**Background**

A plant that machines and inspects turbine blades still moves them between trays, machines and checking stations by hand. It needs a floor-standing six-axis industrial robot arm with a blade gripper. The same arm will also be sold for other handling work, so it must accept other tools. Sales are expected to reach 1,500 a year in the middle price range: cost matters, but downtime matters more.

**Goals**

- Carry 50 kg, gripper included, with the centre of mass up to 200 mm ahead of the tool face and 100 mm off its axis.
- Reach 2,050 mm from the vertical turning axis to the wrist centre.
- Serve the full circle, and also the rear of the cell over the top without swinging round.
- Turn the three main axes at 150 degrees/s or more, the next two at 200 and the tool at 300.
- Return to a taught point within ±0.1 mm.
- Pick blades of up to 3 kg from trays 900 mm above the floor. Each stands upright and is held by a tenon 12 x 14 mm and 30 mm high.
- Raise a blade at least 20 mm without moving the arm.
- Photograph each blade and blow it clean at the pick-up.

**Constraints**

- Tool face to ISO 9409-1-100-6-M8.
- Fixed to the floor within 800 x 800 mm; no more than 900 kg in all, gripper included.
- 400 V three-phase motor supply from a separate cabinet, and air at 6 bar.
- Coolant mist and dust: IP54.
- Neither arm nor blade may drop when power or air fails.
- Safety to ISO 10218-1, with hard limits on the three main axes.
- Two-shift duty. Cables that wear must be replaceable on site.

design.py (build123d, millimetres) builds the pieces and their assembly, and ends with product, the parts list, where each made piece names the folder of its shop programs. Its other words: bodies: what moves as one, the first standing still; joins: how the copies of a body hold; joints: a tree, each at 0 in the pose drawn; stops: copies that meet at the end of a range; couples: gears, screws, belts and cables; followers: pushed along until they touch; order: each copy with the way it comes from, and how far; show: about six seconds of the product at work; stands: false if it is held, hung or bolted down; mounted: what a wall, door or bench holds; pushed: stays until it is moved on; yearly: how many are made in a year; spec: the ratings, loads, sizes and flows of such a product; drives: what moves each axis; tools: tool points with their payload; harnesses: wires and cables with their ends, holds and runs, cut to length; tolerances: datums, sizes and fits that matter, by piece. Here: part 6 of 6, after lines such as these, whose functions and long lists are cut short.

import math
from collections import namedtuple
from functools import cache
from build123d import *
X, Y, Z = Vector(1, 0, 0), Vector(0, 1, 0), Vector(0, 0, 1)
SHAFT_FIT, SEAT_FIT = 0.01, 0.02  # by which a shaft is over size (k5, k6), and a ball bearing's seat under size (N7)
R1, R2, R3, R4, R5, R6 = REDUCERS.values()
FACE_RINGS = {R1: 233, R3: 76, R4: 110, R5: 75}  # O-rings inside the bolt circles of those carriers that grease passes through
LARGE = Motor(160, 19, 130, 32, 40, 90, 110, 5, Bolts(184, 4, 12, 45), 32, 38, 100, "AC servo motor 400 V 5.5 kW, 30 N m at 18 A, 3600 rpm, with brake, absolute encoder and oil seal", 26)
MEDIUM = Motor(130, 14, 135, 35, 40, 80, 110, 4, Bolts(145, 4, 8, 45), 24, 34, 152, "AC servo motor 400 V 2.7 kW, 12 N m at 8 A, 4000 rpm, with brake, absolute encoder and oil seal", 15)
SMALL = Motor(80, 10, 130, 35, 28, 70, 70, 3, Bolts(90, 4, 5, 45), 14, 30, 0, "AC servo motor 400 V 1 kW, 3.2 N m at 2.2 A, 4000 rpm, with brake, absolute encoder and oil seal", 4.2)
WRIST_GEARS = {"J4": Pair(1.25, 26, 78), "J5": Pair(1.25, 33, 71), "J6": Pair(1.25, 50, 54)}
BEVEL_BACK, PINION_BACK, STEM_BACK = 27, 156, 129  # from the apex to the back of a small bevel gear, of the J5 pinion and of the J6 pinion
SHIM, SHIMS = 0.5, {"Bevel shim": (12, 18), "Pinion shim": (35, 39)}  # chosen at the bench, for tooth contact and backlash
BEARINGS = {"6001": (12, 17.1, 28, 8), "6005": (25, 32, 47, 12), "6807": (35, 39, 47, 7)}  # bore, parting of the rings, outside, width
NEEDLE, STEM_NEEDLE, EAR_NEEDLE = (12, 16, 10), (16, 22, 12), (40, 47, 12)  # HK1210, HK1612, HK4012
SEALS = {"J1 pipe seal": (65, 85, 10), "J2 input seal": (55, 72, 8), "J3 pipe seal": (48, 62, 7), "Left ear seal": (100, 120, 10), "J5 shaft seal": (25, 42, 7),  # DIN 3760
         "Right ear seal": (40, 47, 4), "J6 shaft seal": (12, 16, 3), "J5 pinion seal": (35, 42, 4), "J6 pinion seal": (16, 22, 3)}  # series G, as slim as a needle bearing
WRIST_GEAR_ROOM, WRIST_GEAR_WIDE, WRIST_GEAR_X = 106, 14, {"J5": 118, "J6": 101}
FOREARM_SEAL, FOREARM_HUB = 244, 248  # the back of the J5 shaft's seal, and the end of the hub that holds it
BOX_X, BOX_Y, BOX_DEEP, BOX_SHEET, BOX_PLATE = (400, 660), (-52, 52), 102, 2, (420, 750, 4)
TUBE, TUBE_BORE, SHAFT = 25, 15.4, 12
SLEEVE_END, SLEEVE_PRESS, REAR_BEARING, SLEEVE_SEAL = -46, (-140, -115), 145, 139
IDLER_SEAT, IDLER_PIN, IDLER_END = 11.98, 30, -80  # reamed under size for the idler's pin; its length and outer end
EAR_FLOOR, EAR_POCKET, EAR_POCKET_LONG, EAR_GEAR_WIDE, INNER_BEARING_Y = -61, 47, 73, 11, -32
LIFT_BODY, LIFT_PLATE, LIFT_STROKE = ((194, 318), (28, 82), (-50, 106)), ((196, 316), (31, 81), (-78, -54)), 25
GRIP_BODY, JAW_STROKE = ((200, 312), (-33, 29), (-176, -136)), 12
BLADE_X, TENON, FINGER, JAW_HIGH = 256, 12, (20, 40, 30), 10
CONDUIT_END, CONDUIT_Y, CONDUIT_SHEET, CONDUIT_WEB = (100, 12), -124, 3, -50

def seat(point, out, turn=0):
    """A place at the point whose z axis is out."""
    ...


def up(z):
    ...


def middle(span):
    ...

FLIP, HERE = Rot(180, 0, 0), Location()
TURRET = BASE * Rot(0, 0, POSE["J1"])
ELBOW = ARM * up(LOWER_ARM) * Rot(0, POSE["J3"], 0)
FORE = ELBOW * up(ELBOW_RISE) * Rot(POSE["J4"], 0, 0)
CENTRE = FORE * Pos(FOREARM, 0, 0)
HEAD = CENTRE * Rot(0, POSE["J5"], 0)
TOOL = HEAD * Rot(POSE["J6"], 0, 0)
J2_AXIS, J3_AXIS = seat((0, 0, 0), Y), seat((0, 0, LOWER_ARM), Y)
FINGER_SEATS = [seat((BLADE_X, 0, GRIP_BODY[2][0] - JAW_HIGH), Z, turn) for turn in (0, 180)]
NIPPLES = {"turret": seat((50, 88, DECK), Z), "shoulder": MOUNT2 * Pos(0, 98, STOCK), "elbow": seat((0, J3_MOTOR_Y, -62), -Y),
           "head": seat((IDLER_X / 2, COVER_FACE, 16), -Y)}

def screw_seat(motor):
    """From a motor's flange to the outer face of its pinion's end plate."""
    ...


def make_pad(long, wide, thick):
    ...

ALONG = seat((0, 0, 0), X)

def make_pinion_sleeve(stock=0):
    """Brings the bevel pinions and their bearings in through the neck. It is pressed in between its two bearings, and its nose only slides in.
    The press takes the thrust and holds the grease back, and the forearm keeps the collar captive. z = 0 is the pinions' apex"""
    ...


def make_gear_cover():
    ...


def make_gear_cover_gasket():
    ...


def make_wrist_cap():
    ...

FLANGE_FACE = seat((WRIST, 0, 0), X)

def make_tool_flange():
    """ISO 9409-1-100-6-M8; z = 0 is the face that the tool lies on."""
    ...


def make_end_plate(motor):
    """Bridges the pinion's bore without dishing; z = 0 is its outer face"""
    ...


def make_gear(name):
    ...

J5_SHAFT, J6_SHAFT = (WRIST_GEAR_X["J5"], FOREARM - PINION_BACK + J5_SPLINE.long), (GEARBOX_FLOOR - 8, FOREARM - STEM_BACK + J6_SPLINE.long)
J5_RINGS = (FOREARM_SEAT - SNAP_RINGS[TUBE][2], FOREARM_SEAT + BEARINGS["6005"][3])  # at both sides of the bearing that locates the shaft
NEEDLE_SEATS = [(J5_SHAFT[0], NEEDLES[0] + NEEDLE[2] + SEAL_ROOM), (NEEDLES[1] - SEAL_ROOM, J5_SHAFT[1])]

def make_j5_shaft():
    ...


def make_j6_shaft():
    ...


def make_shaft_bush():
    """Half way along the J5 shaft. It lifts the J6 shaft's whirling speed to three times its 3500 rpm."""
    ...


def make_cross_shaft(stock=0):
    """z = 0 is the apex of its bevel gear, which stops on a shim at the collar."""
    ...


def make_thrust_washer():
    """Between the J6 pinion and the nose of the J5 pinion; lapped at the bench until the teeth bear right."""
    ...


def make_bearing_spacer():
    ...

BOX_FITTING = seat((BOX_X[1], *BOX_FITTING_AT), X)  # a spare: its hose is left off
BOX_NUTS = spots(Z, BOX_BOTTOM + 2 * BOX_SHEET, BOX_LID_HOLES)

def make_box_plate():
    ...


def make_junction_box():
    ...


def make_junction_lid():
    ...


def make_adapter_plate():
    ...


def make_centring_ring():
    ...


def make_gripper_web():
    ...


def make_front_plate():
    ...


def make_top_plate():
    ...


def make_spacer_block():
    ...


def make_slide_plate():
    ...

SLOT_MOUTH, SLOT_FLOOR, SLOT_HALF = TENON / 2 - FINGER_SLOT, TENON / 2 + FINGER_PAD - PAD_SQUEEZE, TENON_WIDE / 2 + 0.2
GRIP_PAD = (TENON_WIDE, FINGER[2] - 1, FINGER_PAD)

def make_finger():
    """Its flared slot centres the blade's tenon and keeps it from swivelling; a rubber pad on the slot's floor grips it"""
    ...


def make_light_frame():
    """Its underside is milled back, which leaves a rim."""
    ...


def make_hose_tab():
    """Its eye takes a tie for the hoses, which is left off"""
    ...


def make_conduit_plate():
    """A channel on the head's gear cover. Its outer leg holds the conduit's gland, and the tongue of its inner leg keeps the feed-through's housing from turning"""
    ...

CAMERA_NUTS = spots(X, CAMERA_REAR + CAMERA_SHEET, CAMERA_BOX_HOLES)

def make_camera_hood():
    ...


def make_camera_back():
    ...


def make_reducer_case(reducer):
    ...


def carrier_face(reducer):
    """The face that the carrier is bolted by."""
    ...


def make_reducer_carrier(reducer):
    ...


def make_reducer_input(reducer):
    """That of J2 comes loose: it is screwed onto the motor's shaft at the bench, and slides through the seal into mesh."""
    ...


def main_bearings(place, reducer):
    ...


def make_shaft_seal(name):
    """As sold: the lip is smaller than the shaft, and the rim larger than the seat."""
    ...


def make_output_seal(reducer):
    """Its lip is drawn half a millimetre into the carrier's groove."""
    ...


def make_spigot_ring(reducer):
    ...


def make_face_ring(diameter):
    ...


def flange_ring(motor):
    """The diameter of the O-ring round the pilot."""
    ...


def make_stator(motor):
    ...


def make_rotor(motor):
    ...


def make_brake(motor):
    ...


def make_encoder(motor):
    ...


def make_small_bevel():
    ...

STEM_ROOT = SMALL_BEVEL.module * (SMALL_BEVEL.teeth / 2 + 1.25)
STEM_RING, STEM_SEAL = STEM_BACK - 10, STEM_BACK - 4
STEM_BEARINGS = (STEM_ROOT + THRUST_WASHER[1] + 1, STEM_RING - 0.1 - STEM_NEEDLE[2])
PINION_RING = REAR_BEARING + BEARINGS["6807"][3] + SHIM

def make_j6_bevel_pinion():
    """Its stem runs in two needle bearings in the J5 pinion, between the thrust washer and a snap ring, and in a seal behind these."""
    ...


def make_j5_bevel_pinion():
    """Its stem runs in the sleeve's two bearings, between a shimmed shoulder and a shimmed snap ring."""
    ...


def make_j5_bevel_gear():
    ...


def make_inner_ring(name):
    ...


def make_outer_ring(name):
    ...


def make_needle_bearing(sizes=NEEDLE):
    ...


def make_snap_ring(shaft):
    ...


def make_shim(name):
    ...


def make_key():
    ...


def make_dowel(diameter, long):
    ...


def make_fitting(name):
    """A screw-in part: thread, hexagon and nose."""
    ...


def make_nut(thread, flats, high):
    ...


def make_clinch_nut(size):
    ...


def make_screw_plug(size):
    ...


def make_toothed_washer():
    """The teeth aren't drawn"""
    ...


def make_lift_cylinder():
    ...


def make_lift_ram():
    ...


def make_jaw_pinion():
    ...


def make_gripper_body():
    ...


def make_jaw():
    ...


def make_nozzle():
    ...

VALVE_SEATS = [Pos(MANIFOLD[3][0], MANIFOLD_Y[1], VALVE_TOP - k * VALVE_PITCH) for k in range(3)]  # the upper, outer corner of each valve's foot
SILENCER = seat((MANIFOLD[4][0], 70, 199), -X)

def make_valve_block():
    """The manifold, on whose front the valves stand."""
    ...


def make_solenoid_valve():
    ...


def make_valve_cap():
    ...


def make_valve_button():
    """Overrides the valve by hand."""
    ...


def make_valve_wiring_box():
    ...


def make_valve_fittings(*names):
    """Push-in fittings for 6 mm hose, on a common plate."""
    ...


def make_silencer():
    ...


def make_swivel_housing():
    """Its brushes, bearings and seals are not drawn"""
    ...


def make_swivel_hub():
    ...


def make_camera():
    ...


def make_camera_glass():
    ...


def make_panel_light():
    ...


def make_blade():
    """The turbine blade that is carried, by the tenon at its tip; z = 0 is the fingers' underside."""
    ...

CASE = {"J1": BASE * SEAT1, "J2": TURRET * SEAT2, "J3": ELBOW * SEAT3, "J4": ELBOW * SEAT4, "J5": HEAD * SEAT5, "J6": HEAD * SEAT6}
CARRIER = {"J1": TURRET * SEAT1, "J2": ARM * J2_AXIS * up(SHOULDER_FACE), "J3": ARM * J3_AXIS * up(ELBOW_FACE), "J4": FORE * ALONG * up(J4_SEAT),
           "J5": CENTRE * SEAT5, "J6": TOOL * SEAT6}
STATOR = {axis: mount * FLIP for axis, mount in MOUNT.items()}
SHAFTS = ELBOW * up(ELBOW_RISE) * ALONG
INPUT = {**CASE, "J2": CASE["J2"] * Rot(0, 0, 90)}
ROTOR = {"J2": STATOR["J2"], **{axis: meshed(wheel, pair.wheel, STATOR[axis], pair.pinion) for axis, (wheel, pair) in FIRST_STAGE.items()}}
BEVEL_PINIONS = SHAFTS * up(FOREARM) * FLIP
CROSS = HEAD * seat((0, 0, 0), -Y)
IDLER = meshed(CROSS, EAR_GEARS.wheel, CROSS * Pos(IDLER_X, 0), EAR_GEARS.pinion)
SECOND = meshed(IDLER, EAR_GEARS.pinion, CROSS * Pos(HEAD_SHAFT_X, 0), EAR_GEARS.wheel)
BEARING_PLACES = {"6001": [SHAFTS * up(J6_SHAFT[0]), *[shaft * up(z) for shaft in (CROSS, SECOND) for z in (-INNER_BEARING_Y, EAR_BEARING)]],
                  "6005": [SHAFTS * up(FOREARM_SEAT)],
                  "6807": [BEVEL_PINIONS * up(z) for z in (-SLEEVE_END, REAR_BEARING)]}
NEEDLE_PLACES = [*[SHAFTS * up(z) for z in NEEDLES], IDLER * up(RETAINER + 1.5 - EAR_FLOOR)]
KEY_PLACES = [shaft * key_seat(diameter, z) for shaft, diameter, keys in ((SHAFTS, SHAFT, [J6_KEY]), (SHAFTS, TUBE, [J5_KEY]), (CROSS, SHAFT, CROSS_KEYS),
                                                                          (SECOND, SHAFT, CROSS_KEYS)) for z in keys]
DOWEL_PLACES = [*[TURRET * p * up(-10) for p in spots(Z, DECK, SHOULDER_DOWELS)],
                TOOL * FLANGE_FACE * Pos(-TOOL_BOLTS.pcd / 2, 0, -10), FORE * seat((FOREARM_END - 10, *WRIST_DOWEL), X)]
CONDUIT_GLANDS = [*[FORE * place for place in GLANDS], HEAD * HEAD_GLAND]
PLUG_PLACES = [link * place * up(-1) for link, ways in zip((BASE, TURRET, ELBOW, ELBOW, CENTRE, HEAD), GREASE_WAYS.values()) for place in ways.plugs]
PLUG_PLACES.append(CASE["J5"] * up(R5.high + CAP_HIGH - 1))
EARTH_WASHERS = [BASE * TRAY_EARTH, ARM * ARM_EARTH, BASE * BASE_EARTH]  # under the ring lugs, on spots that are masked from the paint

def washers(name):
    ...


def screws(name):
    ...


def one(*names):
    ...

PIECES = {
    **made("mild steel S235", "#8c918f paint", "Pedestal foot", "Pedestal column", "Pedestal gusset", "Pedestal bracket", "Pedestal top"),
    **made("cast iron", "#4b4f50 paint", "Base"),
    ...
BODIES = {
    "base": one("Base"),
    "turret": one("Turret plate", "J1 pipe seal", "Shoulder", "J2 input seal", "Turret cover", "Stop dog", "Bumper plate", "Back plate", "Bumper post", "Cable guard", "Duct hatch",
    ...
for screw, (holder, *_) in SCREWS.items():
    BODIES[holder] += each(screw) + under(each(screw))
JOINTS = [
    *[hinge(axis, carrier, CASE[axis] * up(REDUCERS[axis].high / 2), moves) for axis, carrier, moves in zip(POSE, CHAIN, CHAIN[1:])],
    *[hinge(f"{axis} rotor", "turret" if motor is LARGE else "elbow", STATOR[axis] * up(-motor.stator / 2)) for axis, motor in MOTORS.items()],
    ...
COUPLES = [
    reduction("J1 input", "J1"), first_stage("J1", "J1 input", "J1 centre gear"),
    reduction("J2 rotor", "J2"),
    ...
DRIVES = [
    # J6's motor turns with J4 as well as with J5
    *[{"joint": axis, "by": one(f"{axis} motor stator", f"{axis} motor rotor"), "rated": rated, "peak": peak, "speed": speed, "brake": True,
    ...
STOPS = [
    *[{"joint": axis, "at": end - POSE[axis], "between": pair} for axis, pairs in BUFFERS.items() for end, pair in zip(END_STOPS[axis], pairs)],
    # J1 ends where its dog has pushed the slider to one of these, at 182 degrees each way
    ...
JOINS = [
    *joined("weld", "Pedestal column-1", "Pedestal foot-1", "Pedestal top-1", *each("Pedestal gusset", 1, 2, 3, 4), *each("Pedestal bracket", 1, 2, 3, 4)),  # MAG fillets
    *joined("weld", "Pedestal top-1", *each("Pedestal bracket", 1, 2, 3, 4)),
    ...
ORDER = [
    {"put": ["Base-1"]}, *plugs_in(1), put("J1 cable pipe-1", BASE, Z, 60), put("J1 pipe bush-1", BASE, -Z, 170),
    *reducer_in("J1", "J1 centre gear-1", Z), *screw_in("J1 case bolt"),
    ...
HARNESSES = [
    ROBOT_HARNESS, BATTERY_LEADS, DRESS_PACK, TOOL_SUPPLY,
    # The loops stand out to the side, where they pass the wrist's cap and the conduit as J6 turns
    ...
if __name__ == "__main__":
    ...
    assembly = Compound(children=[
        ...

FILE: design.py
        HEAD * make_gear_cover(),  # Gear cover-1
        HEAD * make_gear_cover_gasket(),  # Gear cover gasket-1
        CASE["J5"] * up(R5.high) * make_wrist_cap(),  # Wrist cap-1
        TOOL * FLANGE_FACE * make_tool_flange(),  # Tool flange-1
        *[link * place * make_fitting("Grease nipple") for link, place in zip((TURRET, TURRET, ELBOW, HEAD), NIPPLES.values())],  # Grease nipple
        *[place * make_screw_plug(6) for place in PLUG_PLACES],  # Grease plug
        *[place * make_toothed_washer() for place in EARTH_WASHERS],  # Toothed washer
        *[place * make_dowel(8, 20) for place in DOWEL_PLACES],  # Dowel
        CASE["J1"] * make_reducer_case(R1),  # J1 reducer case-1
        CARRIER["J1"] * make_reducer_carrier(R1),  # J1 reducer carrier-1
        INPUT["J1"] * make_reducer_input(R1),  # J1 reducer input-1
        *main_bearings(CASE["J1"], R1),  # J1 main bearing
        CASE["J1"] * up(R1.high - 2) * make_output_seal(R1),  # J1 output seal-1
        CASE["J1"] * make_spigot_ring(R1),  # J1 O-ring-1
        STATOR["J1"] * make_stator(LARGE),  # J1 motor stator-1
        ROTOR["J1"] * make_rotor(LARGE),  # J1 motor rotor-1
        STATOR["J1"] * make_brake(LARGE),  # J1 brake-1
        STATOR["J1"] * make_encoder(LARGE),  # J1 encoder-1
        STATOR["J1"] * make_face_ring(flange_ring(LARGE)),  # J1 motor O-ring-1
        CARRIER["J1"] * carrier_face(R1) * make_face_ring(FACE_RINGS[R1]),  # J1 carrier O-ring-1
        ROTOR["J1"] * make_gear("J1 pinion"),  # J1 pinion-1
        CASE["J2"] * make_reducer_case(R2),  # J2 reducer case-1
        CARRIER["J2"] * make_reducer_carrier(R2),  # J2 reducer carrier-1
        INPUT["J2"] * make_reducer_input(R2),  # J2 reducer input-1
        *main_bearings(CASE["J2"], R2),  # J2 main bearing
        CASE["J2"] * up(R2.high - 2) * make_output_seal(R2),  # J2 output seal-1
        CASE["J2"] * make_spigot_ring(R2),  # J2 O-ring-1
        STATOR["J2"] * make_stator(LARGE),  # J2 motor stator-1
        ROTOR["J2"] * make_rotor(LARGE),  # J2 motor rotor-1
        STATOR["J2"] * make_brake(LARGE),  # J2 brake-1
        STATOR["J2"] * make_encoder(LARGE),  # J2 encoder-1
        STATOR["J2"] * make_face_ring(flange_ring(LARGE)),  # J2 motor O-ring-1
        CASE["J3"] * make_reducer_case(R3),  # J3 reducer case-1
        CARRIER["J3"] * make_reducer_carrier(R3),  # J3 reducer carrier-1
        INPUT["J3"] * make_reducer_input(R3),  # J3 reducer input-1
        *main_bearings(CASE["J3"], R3),  # J3 main bearing
        CASE["J3"] * up(R3.high - 2) * make_output_seal(R3),  # J3 output seal-1
        CASE["J3"] * make_spigot_ring(R3),  # J3 O-ring-1
        STATOR["J3"] * make_stator(MEDIUM),  # J3 motor stator-1
        ROTOR["J3"] * make_rotor(MEDIUM),  # J3 motor rotor-1
        STATOR["J3"] * make_brake(MEDIUM),  # J3 brake-1
        STATOR["J3"] * make_encoder(MEDIUM),  # J3 encoder-1
        STATOR["J3"] * make_face_ring(flange_ring(MEDIUM)),  # J3 motor O-ring-1
        CARRIER["J3"] * carrier_face(R3) * make_face_ring(FACE_RINGS[R3]),  # J3 carrier O-ring-1
        ROTOR["J3"] * make_gear("J3 pinion"),  # J3 pinion-1
        CASE["J4"] * make_reducer_case(R4),  # J4 reducer case-1
        CARRIER["J4"] * make_reducer_carrier(R4),  # J4 reducer carrier-1
        INPUT["J4"] * make_reducer_input(R4),  # J4 reducer input-1
        *main_bearings(CASE["J4"], R4),  # J4 main bearing
        CASE["J4"] * up(R4.high - 2) * make_output_seal(R4),  # J4 output seal-1
        CASE["J4"] * make_spigot_ring(R4),  # J4 O-ring-1
        STATOR["J4"] * make_stator(SMALL),  # J4 motor stator-1
        ROTOR["J4"] * make_rotor(SMALL),  # J4 motor rotor-1
        STATOR["J4"] * make_brake(SMALL),  # J4 brake-1
        STATOR["J4"] * make_encoder(SMALL),  # J4 encoder-1
        STATOR["J4"] * make_face_ring(flange_ring(SMALL)),  # J4 motor O-ring-1
        CARRIER["J4"] * carrier_face(R4) * make_face_ring(FACE_RINGS[R4]),  # J4 carrier O-ring-1
        ROTOR["J4"] * make_gear("J4 pinion"),  # J4 pinion-1
        CASE["J5"] * make_reducer_case(R5),  # J5 reducer case-1
        CARRIER["J5"] * make_reducer_carrier(R5),  # J5 reducer carrier-1
        INPUT["J5"] * make_reducer_input(R5),  # J5 reducer input-1
        *main_bearings(CASE["J5"], R5),  # J5 main bearing
        CASE["J5"] * up(R5.high - 2) * make_output_seal(R5),  # J5 output seal-1
        CASE["J5"] * make_spigot_ring(R5),  # J5 O-ring-1
        STATOR["J5"] * make_stator(SMALL),  # J5 motor stator-1
        ROTOR["J5"] * make_rotor(SMALL),  # J5 motor rotor-1
        STATOR["J5"] * make_brake(SMALL),  # J5 brake-1
        STATOR["J5"] * make_encoder(SMALL),  # J5 encoder-1
        STATOR["J5"] * make_face_ring(flange_ring(SMALL)),  # J5 motor O-ring-1
        CARRIER["J5"] * carrier_face(R5) * make_face_ring(FACE_RINGS[R5]),  # J5 carrier O-ring-1
        ROTOR["J5"] * make_gear("J5 pinion"),  # J5 pinion-1
        CASE["J6"] * make_reducer_case(R6),  # J6 reducer case-1
        CARRIER["J6"] * make_reducer_carrier(R6),  # J6 reducer carrier-1
        INPUT["J6"] * make_reducer_input(R6),  # J6 reducer input-1
        *main_bearings(CASE["J6"], R6),  # J6 main bearing
        CASE["J6"] * up(R6.high - 2) * make_output_seal(R6),  # J6 output seal-1
        CASE["J6"] * make_spigot_ring(R6),  # J6 O-ring-1
        STATOR["J6"] * make_stator(SMALL),  # J6 motor stator-1
        ROTOR["J6"] * make_rotor(SMALL),  # J6 motor rotor-1
        STATOR["J6"] * make_brake(SMALL),  # J6 brake-1
        STATOR["J6"] * make_encoder(SMALL),  # J6 encoder-1
        STATOR["J6"] * make_face_ring(flange_ring(SMALL)),  # J6 motor O-ring-1
        ROTOR["J6"] * make_gear("J6 pinion"),  # J6 pinion-1
        INPUT["J1"] * make_gear("J1 centre gear"),  # J1 centre gear-1
        INPUT["J3"] * make_gear("J3 centre gear"),  # J3 centre gear-1
        INPUT["J4"] * make_gear("J4 gear"),  # J4 gear-1
        SHAFTS * up(WRIST_GEAR_X["J5"]) * make_gear("J5 gear"),  # J5 gear-1
        SHAFTS * up(WRIST_GEAR_X["J6"]) * make_gear("J6 gear"),  # J6 gear-1
        SHAFTS * make_j5_shaft(),  # J5 shaft-1
        SHAFTS * make_j6_shaft(),  # J6 shaft-1
        FORE * ALONG * up(FOREARM_SEAL) * make_shaft_seal("J5 shaft seal"),  # J5 shaft seal-1
        *[SHAFTS * place * make_shaft_seal("J6 shaft seal") for place in (up(NEEDLE_SEATS[0][1]), up(NEEDLE_SEATS[1][0]) * FLIP)],  # J6 shaft seal
        BEVEL_PINIONS * up(SLEEVE_SEAL + SEALS["J5 pinion seal"][2]) * make_shaft_seal("J5 pinion seal"),  # J5 pinion seal-1
        BEVEL_PINIONS * up(STEM_SEAL) * make_shaft_seal("J6 pinion seal"),  # J6 pinion seal-1
        BEVEL_PINIONS * make_j5_bevel_pinion(),  # J5 bevel pinion-1
        BEVEL_PINIONS * make_j6_bevel_pinion(),  # J6 bevel pinion-1
        *[BEVEL_PINIONS * up(z) * make_needle_bearing(STEM_NEEDLE) for z in STEM_BEARINGS],  # Stem bearing
        *[BEVEL_PINIONS * up(z - SHIM) * make_shim("Pinion shim") for z in (-SLEEVE_END, PINION_RING)],  # Pinion shim
        *[place * up(BEVEL_BACK) * make_shim("Bevel shim") for place in (CROSS, SECOND)],  # Bevel shim
        BEVEL_PINIONS * up(STEM_RING) * make_snap_ring(16),  # Snap ring 16-1
        *[SHAFTS * up(z) * make_snap_ring(25) for z in J5_RINGS],  # Snap ring 25
        BEVEL_PINIONS * up(PINION_RING) * make_snap_ring(35),  # Snap ring 35-1
        SHAFTS * up(middle(J5_SHAFT)) * make_shaft_bush(),  # Shaft bush-1
        HEAD * J2_AXIS * make_j5_bevel_gear(),  # J5 bevel gear-1
        *[place * make_small_bevel() for place in (CROSS, SECOND, INPUT["J6"] * up(-BEVEL_BACK))],  # J6 bevel gear
        *[place * make_cross_shaft() for place in (CROSS, SECOND)],  # Cross shaft
        *[place * up(-EAR_FLOOR) * make_gear("Ear gear") for place in (CROSS, SECOND)],  # Ear gear
        IDLER * up(-EAR_FLOOR) * make_gear("Idler gear"),  # Idler gear-1
        IDLER * up(-IDLER_END - IDLER_PIN) * make_dowel(SHAFT + SHAFT_FIT, IDLER_PIN),  # Idler pin-1
        *[place * up(BEARINGS["6001"][3] - INNER_BEARING_Y) * make_bearing_spacer() for place in (CROSS, SECOND)],  # Bearing spacer
        BEVEL_PINIONS * up(STEM_ROOT) * make_thrust_washer(),  # Thrust washer-1
        CENTRE * ALONG * make_pinion_sleeve(),  # Pinion sleeve-1
        *[place * make_inner_ring("6001") for place in BEARING_PLACES["6001"]],  # Bearing 6001 inner
        *[place * make_outer_ring("6001") for place in BEARING_PLACES["6001"]],  # Bearing 6001 outer
        *[place * make_inner_ring("6005") for place in BEARING_PLACES["6005"]],  # Bearing 6005 inner
        *[place * make_outer_ring("6005") for place in BEARING_PLACES["6005"]],  # Bearing 6005 outer
        *[place * make_inner_ring("6807") for place in BEARING_PLACES["6807"]],  # Bearing 6807 inner
        *[place * make_outer_ring("6807") for place in BEARING_PLACES["6807"]],  # Bearing 6807 outer
        *[place * make_needle_bearing() for place in NEEDLE_PLACES],  # Needle bearing
        *[place * make_key() for place in KEY_PLACES],  # Key
        FORE * make_box_plate(),  # Box plate-1
        FORE * make_junction_box(),  # Junction box-1
        FORE * make_junction_lid(),  # Junction lid-1
        *[place * make_fitting("Conduit gland") for place in CONDUIT_GLANDS],  # Conduit gland
        *[place * FLIP * up(wall) * make_nut(25, 30, 5) for place, wall in zip(CONDUIT_GLANDS, (BOX_SHEET, BOX_SHEET, CONDUIT_SHEET))],  # Gland nut
        FORE * BOX_FITTING * make_fitting("Box fitting"),  # Box fitting-1
        FORE * BOX_FITTING * FLIP * up(BOX_SHEET) * make_nut(5, 8, 2.7),  # Fitting nut-1
        *[FORE * place * make_clinch_nut(4) for place in BOX_NUTS],  # Box nut
        *[TOOL * place * make_clinch_nut(3) for place in CAMERA_NUTS],  # Camera box nut
        TOOL * FLANGE_FACE * make_centring_ring(),  # Centring ring-1
        TOOL * make_adapter_plate(),  # Adapter plate-1
        TOOL * make_gripper_web(),  # Gripper web-1
        TOOL * make_front_plate(),  # Front plate-1
        TOOL * make_top_plate(),  # Top plate-1
        TOOL * make_hose_tab(),  # Hose tab-1
        HEAD * make_conduit_plate(),  # Conduit plate-1
        HEAD * make_swivel_housing(),  # Swivel housing-1
        TOOL * make_swivel_hub(),  # Swivel hub-1
        TOOL * make_light_frame(),  # Light frame-1
        TOOL * make_camera_hood(),  # Camera hood-1
        TOOL * make_camera_back(),  # Camera back-1
        TOOL * make_camera(),  # Camera-1
        TOOL * make_camera_glass(),  # Camera glass-1
        TOOL * make_panel_light(),  # Panel light-1
        TOOL * make_nozzle(),  # Nozzle-1
        TOOL * make_valve_block(),  # Valve block-1
        *[TOOL * place * make_solenoid_valve() for place in VALVE_SEATS],  # Solenoid valve
        *[TOOL * place * make_valve_cap() for place in VALVE_SEATS],  # Valve cap
        *[TOOL * place * make_valve_button() for place in VALVE_SEATS[::2]],  # Valve button
        TOOL * make_valve_wiring_box(),  # Valve wiring box-1
        TOOL * make_valve_fittings("nozzle", "grip", "supply"),  # Upper valve fittings-1
        TOOL * make_valve_fittings("lift", "lower"),  # Lower valve fittings-1
        TOOL * SILENCER * make_silencer(),  # Silencer-1
        TOOL * make_lift_cylinder(),  # Lift cylinder-1
        TOOL * make_lift_ram(),  # Lift ram-1
        TOOL * make_spacer_block(),  # Spacer block-1
        TOOL * make_slide_plate(),  # Slide plate-1
        TOOL * make_gripper_body(),  # Gripper body-1
        *[TOOL * place * make_jaw() for place in FINGER_SEATS],  # Jaw
        *[TOOL * place * make_finger() for place in FINGER_SEATS],  # Finger
        *[TOOL * place * seat((SLOT_FLOOR, 0, -FINGER[2] / 2), -X) * make_pad(*GRIP_PAD) for place in FINGER_SEATS],  # Finger pad
        TOOL * FINGER_SEATS[0] * make_jaw_pinion(),  # Jaw pinion-1
        TOOL * FINGER_SEATS[0] * up(-FINGER[2]) * make_blade(),  # Blade-1
        *screws("Foot bolt"),  # Foot bolt
        *screws("Panel screw"),  # Panel screw
        *screws("Socket screw"),  # Socket screw
        *screws("Battery lid screw"),  # Battery lid screw
        *screws("Board screw"),  # Board screw
        *screws("Earth stud"),  # Earth stud
        *screws("Base clamp screw"),  # Base clamp screw
        *screws("J1 case bolt"),  # J1 case bolt
        *screws("J1 output bolt"),  # J1 output bolt
        *screws("J1 motor bolt"),  # J1 motor bolt
        *screws("Shoulder bolt"),  # Shoulder bolt
        *screws("Dog bolt"),  # Dog bolt
        *screws("Bumper bolt"),  # Bumper bolt
        *screws("J2 case bolt"),  # J2 case bolt
        *screws("J2 motor bolt"),  # J2 motor bolt
        *screws("Turret clamp screw"),  # Turret clamp screw
        *screws("Guard bolt"),  # Guard bolt
        *screws("Guard lid screw"),  # Guard lid screw
        *screws("Turret cover screw"),  # Turret cover screw
        *screws("J2 output bolt"),  # J2 output bolt
        *screws("J3 output bolt"),  # J3 output bolt
        *screws("Arm clamp screw"),  # Arm clamp screw
        *screws("Guide screw"),  # Guide screw
        *screws("Arm earth stud"),  # Arm earth stud
        *screws("Hub cover screw"),  # Hub cover screw
        *screws("J3 case bolt"),  # J3 case bolt
        *screws("J3 motor bolt"),  # J3 motor bolt
        *screws("Stop block bolt"),  # Stop block bolt
        *screws("J4 case bolt"),  # J4 case bolt
        *screws("Wrist motor bolt"),  # Wrist motor bolt
        *screws("Elbow clamp screw"),  # Elbow clamp screw
        *screws("Elbow cover screw"),  # Elbow cover screw
        *screws("J4 output bolt"),  # J4 output bolt
        *screws("Wrist bolt"),  # Wrist bolt
        *screws("J5 output bolt"),  # J5 output bolt
        *screws("Box screw"),  # Box screw
        *screws("Box lid screw"),  # Box lid screw
        *screws("J5 case bolt"),  # J5 case bolt
        *screws("J6 case bolt"),  # J6 case bolt
        *screws("Gear cover screw"),  # Gear cover screw
        *screws("J6 output bolt"),  # J6 output bolt
        *screws("Tool bolt"),  # Tool bolt
        *screws("Web screw"),  # Web screw
        *screws("Front plate screw"),  # Front plate screw
        *screws("Camera box screw"),  # Camera box screw
        *screws("Camera screw"),  # Camera screw
        *screws("Cylinder screw"),  # Cylinder screw
        *screws("Valve screw"),  # Valve screw
        *screws("Top plate screw"),  # Top plate screw
        *screws("Frame screw"),  # Frame screw
        *screws("Light screw"),  # Light screw
        *screws("Tab screw"),  # Tab screw
        *screws("Conduit plate screw"),  # Conduit plate screw
        *screws("Swivel arm screw"),  # Swivel arm screw
        *screws("Swivel screw"),  # Swivel screw
        *screws("Gripper screw"),  # Gripper screw
        *screws("Spacer screw"),  # Spacer screw
        *screws("Front finger screw"),  # Front finger screw
        *screws("Rear finger screw"),  # Rear finger screw
        *screws("Base earth stud"),  # Base earth stud
        *screws("Stop frame bolt"),  # Stop frame bolt
        *screws("Back plate bolt"),  # Back plate bolt
        *screws("Hatch screw"),  # Hatch screw
        *screws("Retainer screw"),  # Retainer screw
        *screws("J1 pinion screw"),  # J1 pinion screw
        *screws("J3 pinion screw"),  # J3 pinion screw
        *screws("J4 pinion screw"),  # J4 pinion screw
        *screws("J5 pinion screw"),  # J5 pinion screw
        *screws("J6 pinion screw"),  # J6 pinion screw
        *screws("Boot screw"),  # Boot screw
        *screws("J2 input screw"),  # J2 input screw
        *screws("Stop pad screw"),  # Stop pad screw
        ROTOR["J1"] * up(screw_seat(LARGE)) * make_end_plate(LARGE),  # J1 end plate-1
        ROTOR["J3"] * up(screw_seat(MEDIUM)) * make_end_plate(MEDIUM),  # J3 end plate-1
        *[ROTOR[axis] * up(screw_seat(SMALL)) * make_end_plate(SMALL) for axis in WRIST_GEARS],  # Wrist end plate
        *washers("Boot screw"),  # Boot screw washer
        *washers("J4 output bolt"),  # J4 output bolt washer
        *washers("Wrist bolt"),  # Wrist bolt washer
        *washers("J5 case bolt"),  # J5 case bolt washer
    ])

product = {
    "name": "Six-axis handling robot, 50 kg, 2050 mm reach, with a blade gripper",
    "yearly": 1500,
    "pieces": PIECES,
    "bodies": BODIES,
    "joins": JOINS,
    "joints": JOINTS,
    "stops": STOPS,
    "couples": COUPLES,
    "followers": [{"joint": "J1 stop", "between": one("Stop slider", "Stop dog"), "pushed": True}],
    "drives": DRIVES,
    "tools": [{"on": "Tool flange-1", "at": list((TOOL * FLANGE_FACE).position), "payload_kg": 50}],
    "tolerances": {"together": [["Turret plate", "Shoulder"]]},
    "order": ORDER,
    "harnesses": HARNESSES,
    "show": [{"move": {"J2": -25, "J3": -5, "J5": 15}, "seconds": 1},
             {"move": {"J1": -75, "J4": -32.5, "J5": 34.5, "J6": 19}, "seconds": 1.3},
             {"move": {"J6": 60}, "seconds": 0.6},
             {"move": {"J2": 0, "J3": 0, "J5": 4.5, "J6": 19}, "seconds": 1.1},
             {"move": {"lift": LIFT_STROKE}, "seconds": 0.3},
             {"move": {"front jaw": JAW_STROKE}, "seconds": 0.3},
             {"move": {"front jaw": 0}, "seconds": 0.3},
             {"move": {"J1": 0, "J4": 0, "J5": 0, "J6": 0, "lift": 0}, "seconds": 1.4}],
    "stands": False,
    "mounted": ["Pedestal foot-1"],
    # The arm's 560 kg, with 200 kg of pedestal and 18 kg of gripper, junction box and blade, both estimated
    # IP54 holds for the gear rooms, the motors with their plugs, and the base; the covers only guard, and the sealant under them isn't drawn
    "spec": {"grams": 778000, "volts": 400, "watts": 2500, "ip": 54, "mates": [["Tool flange-1", "PCD 100"]]},
}
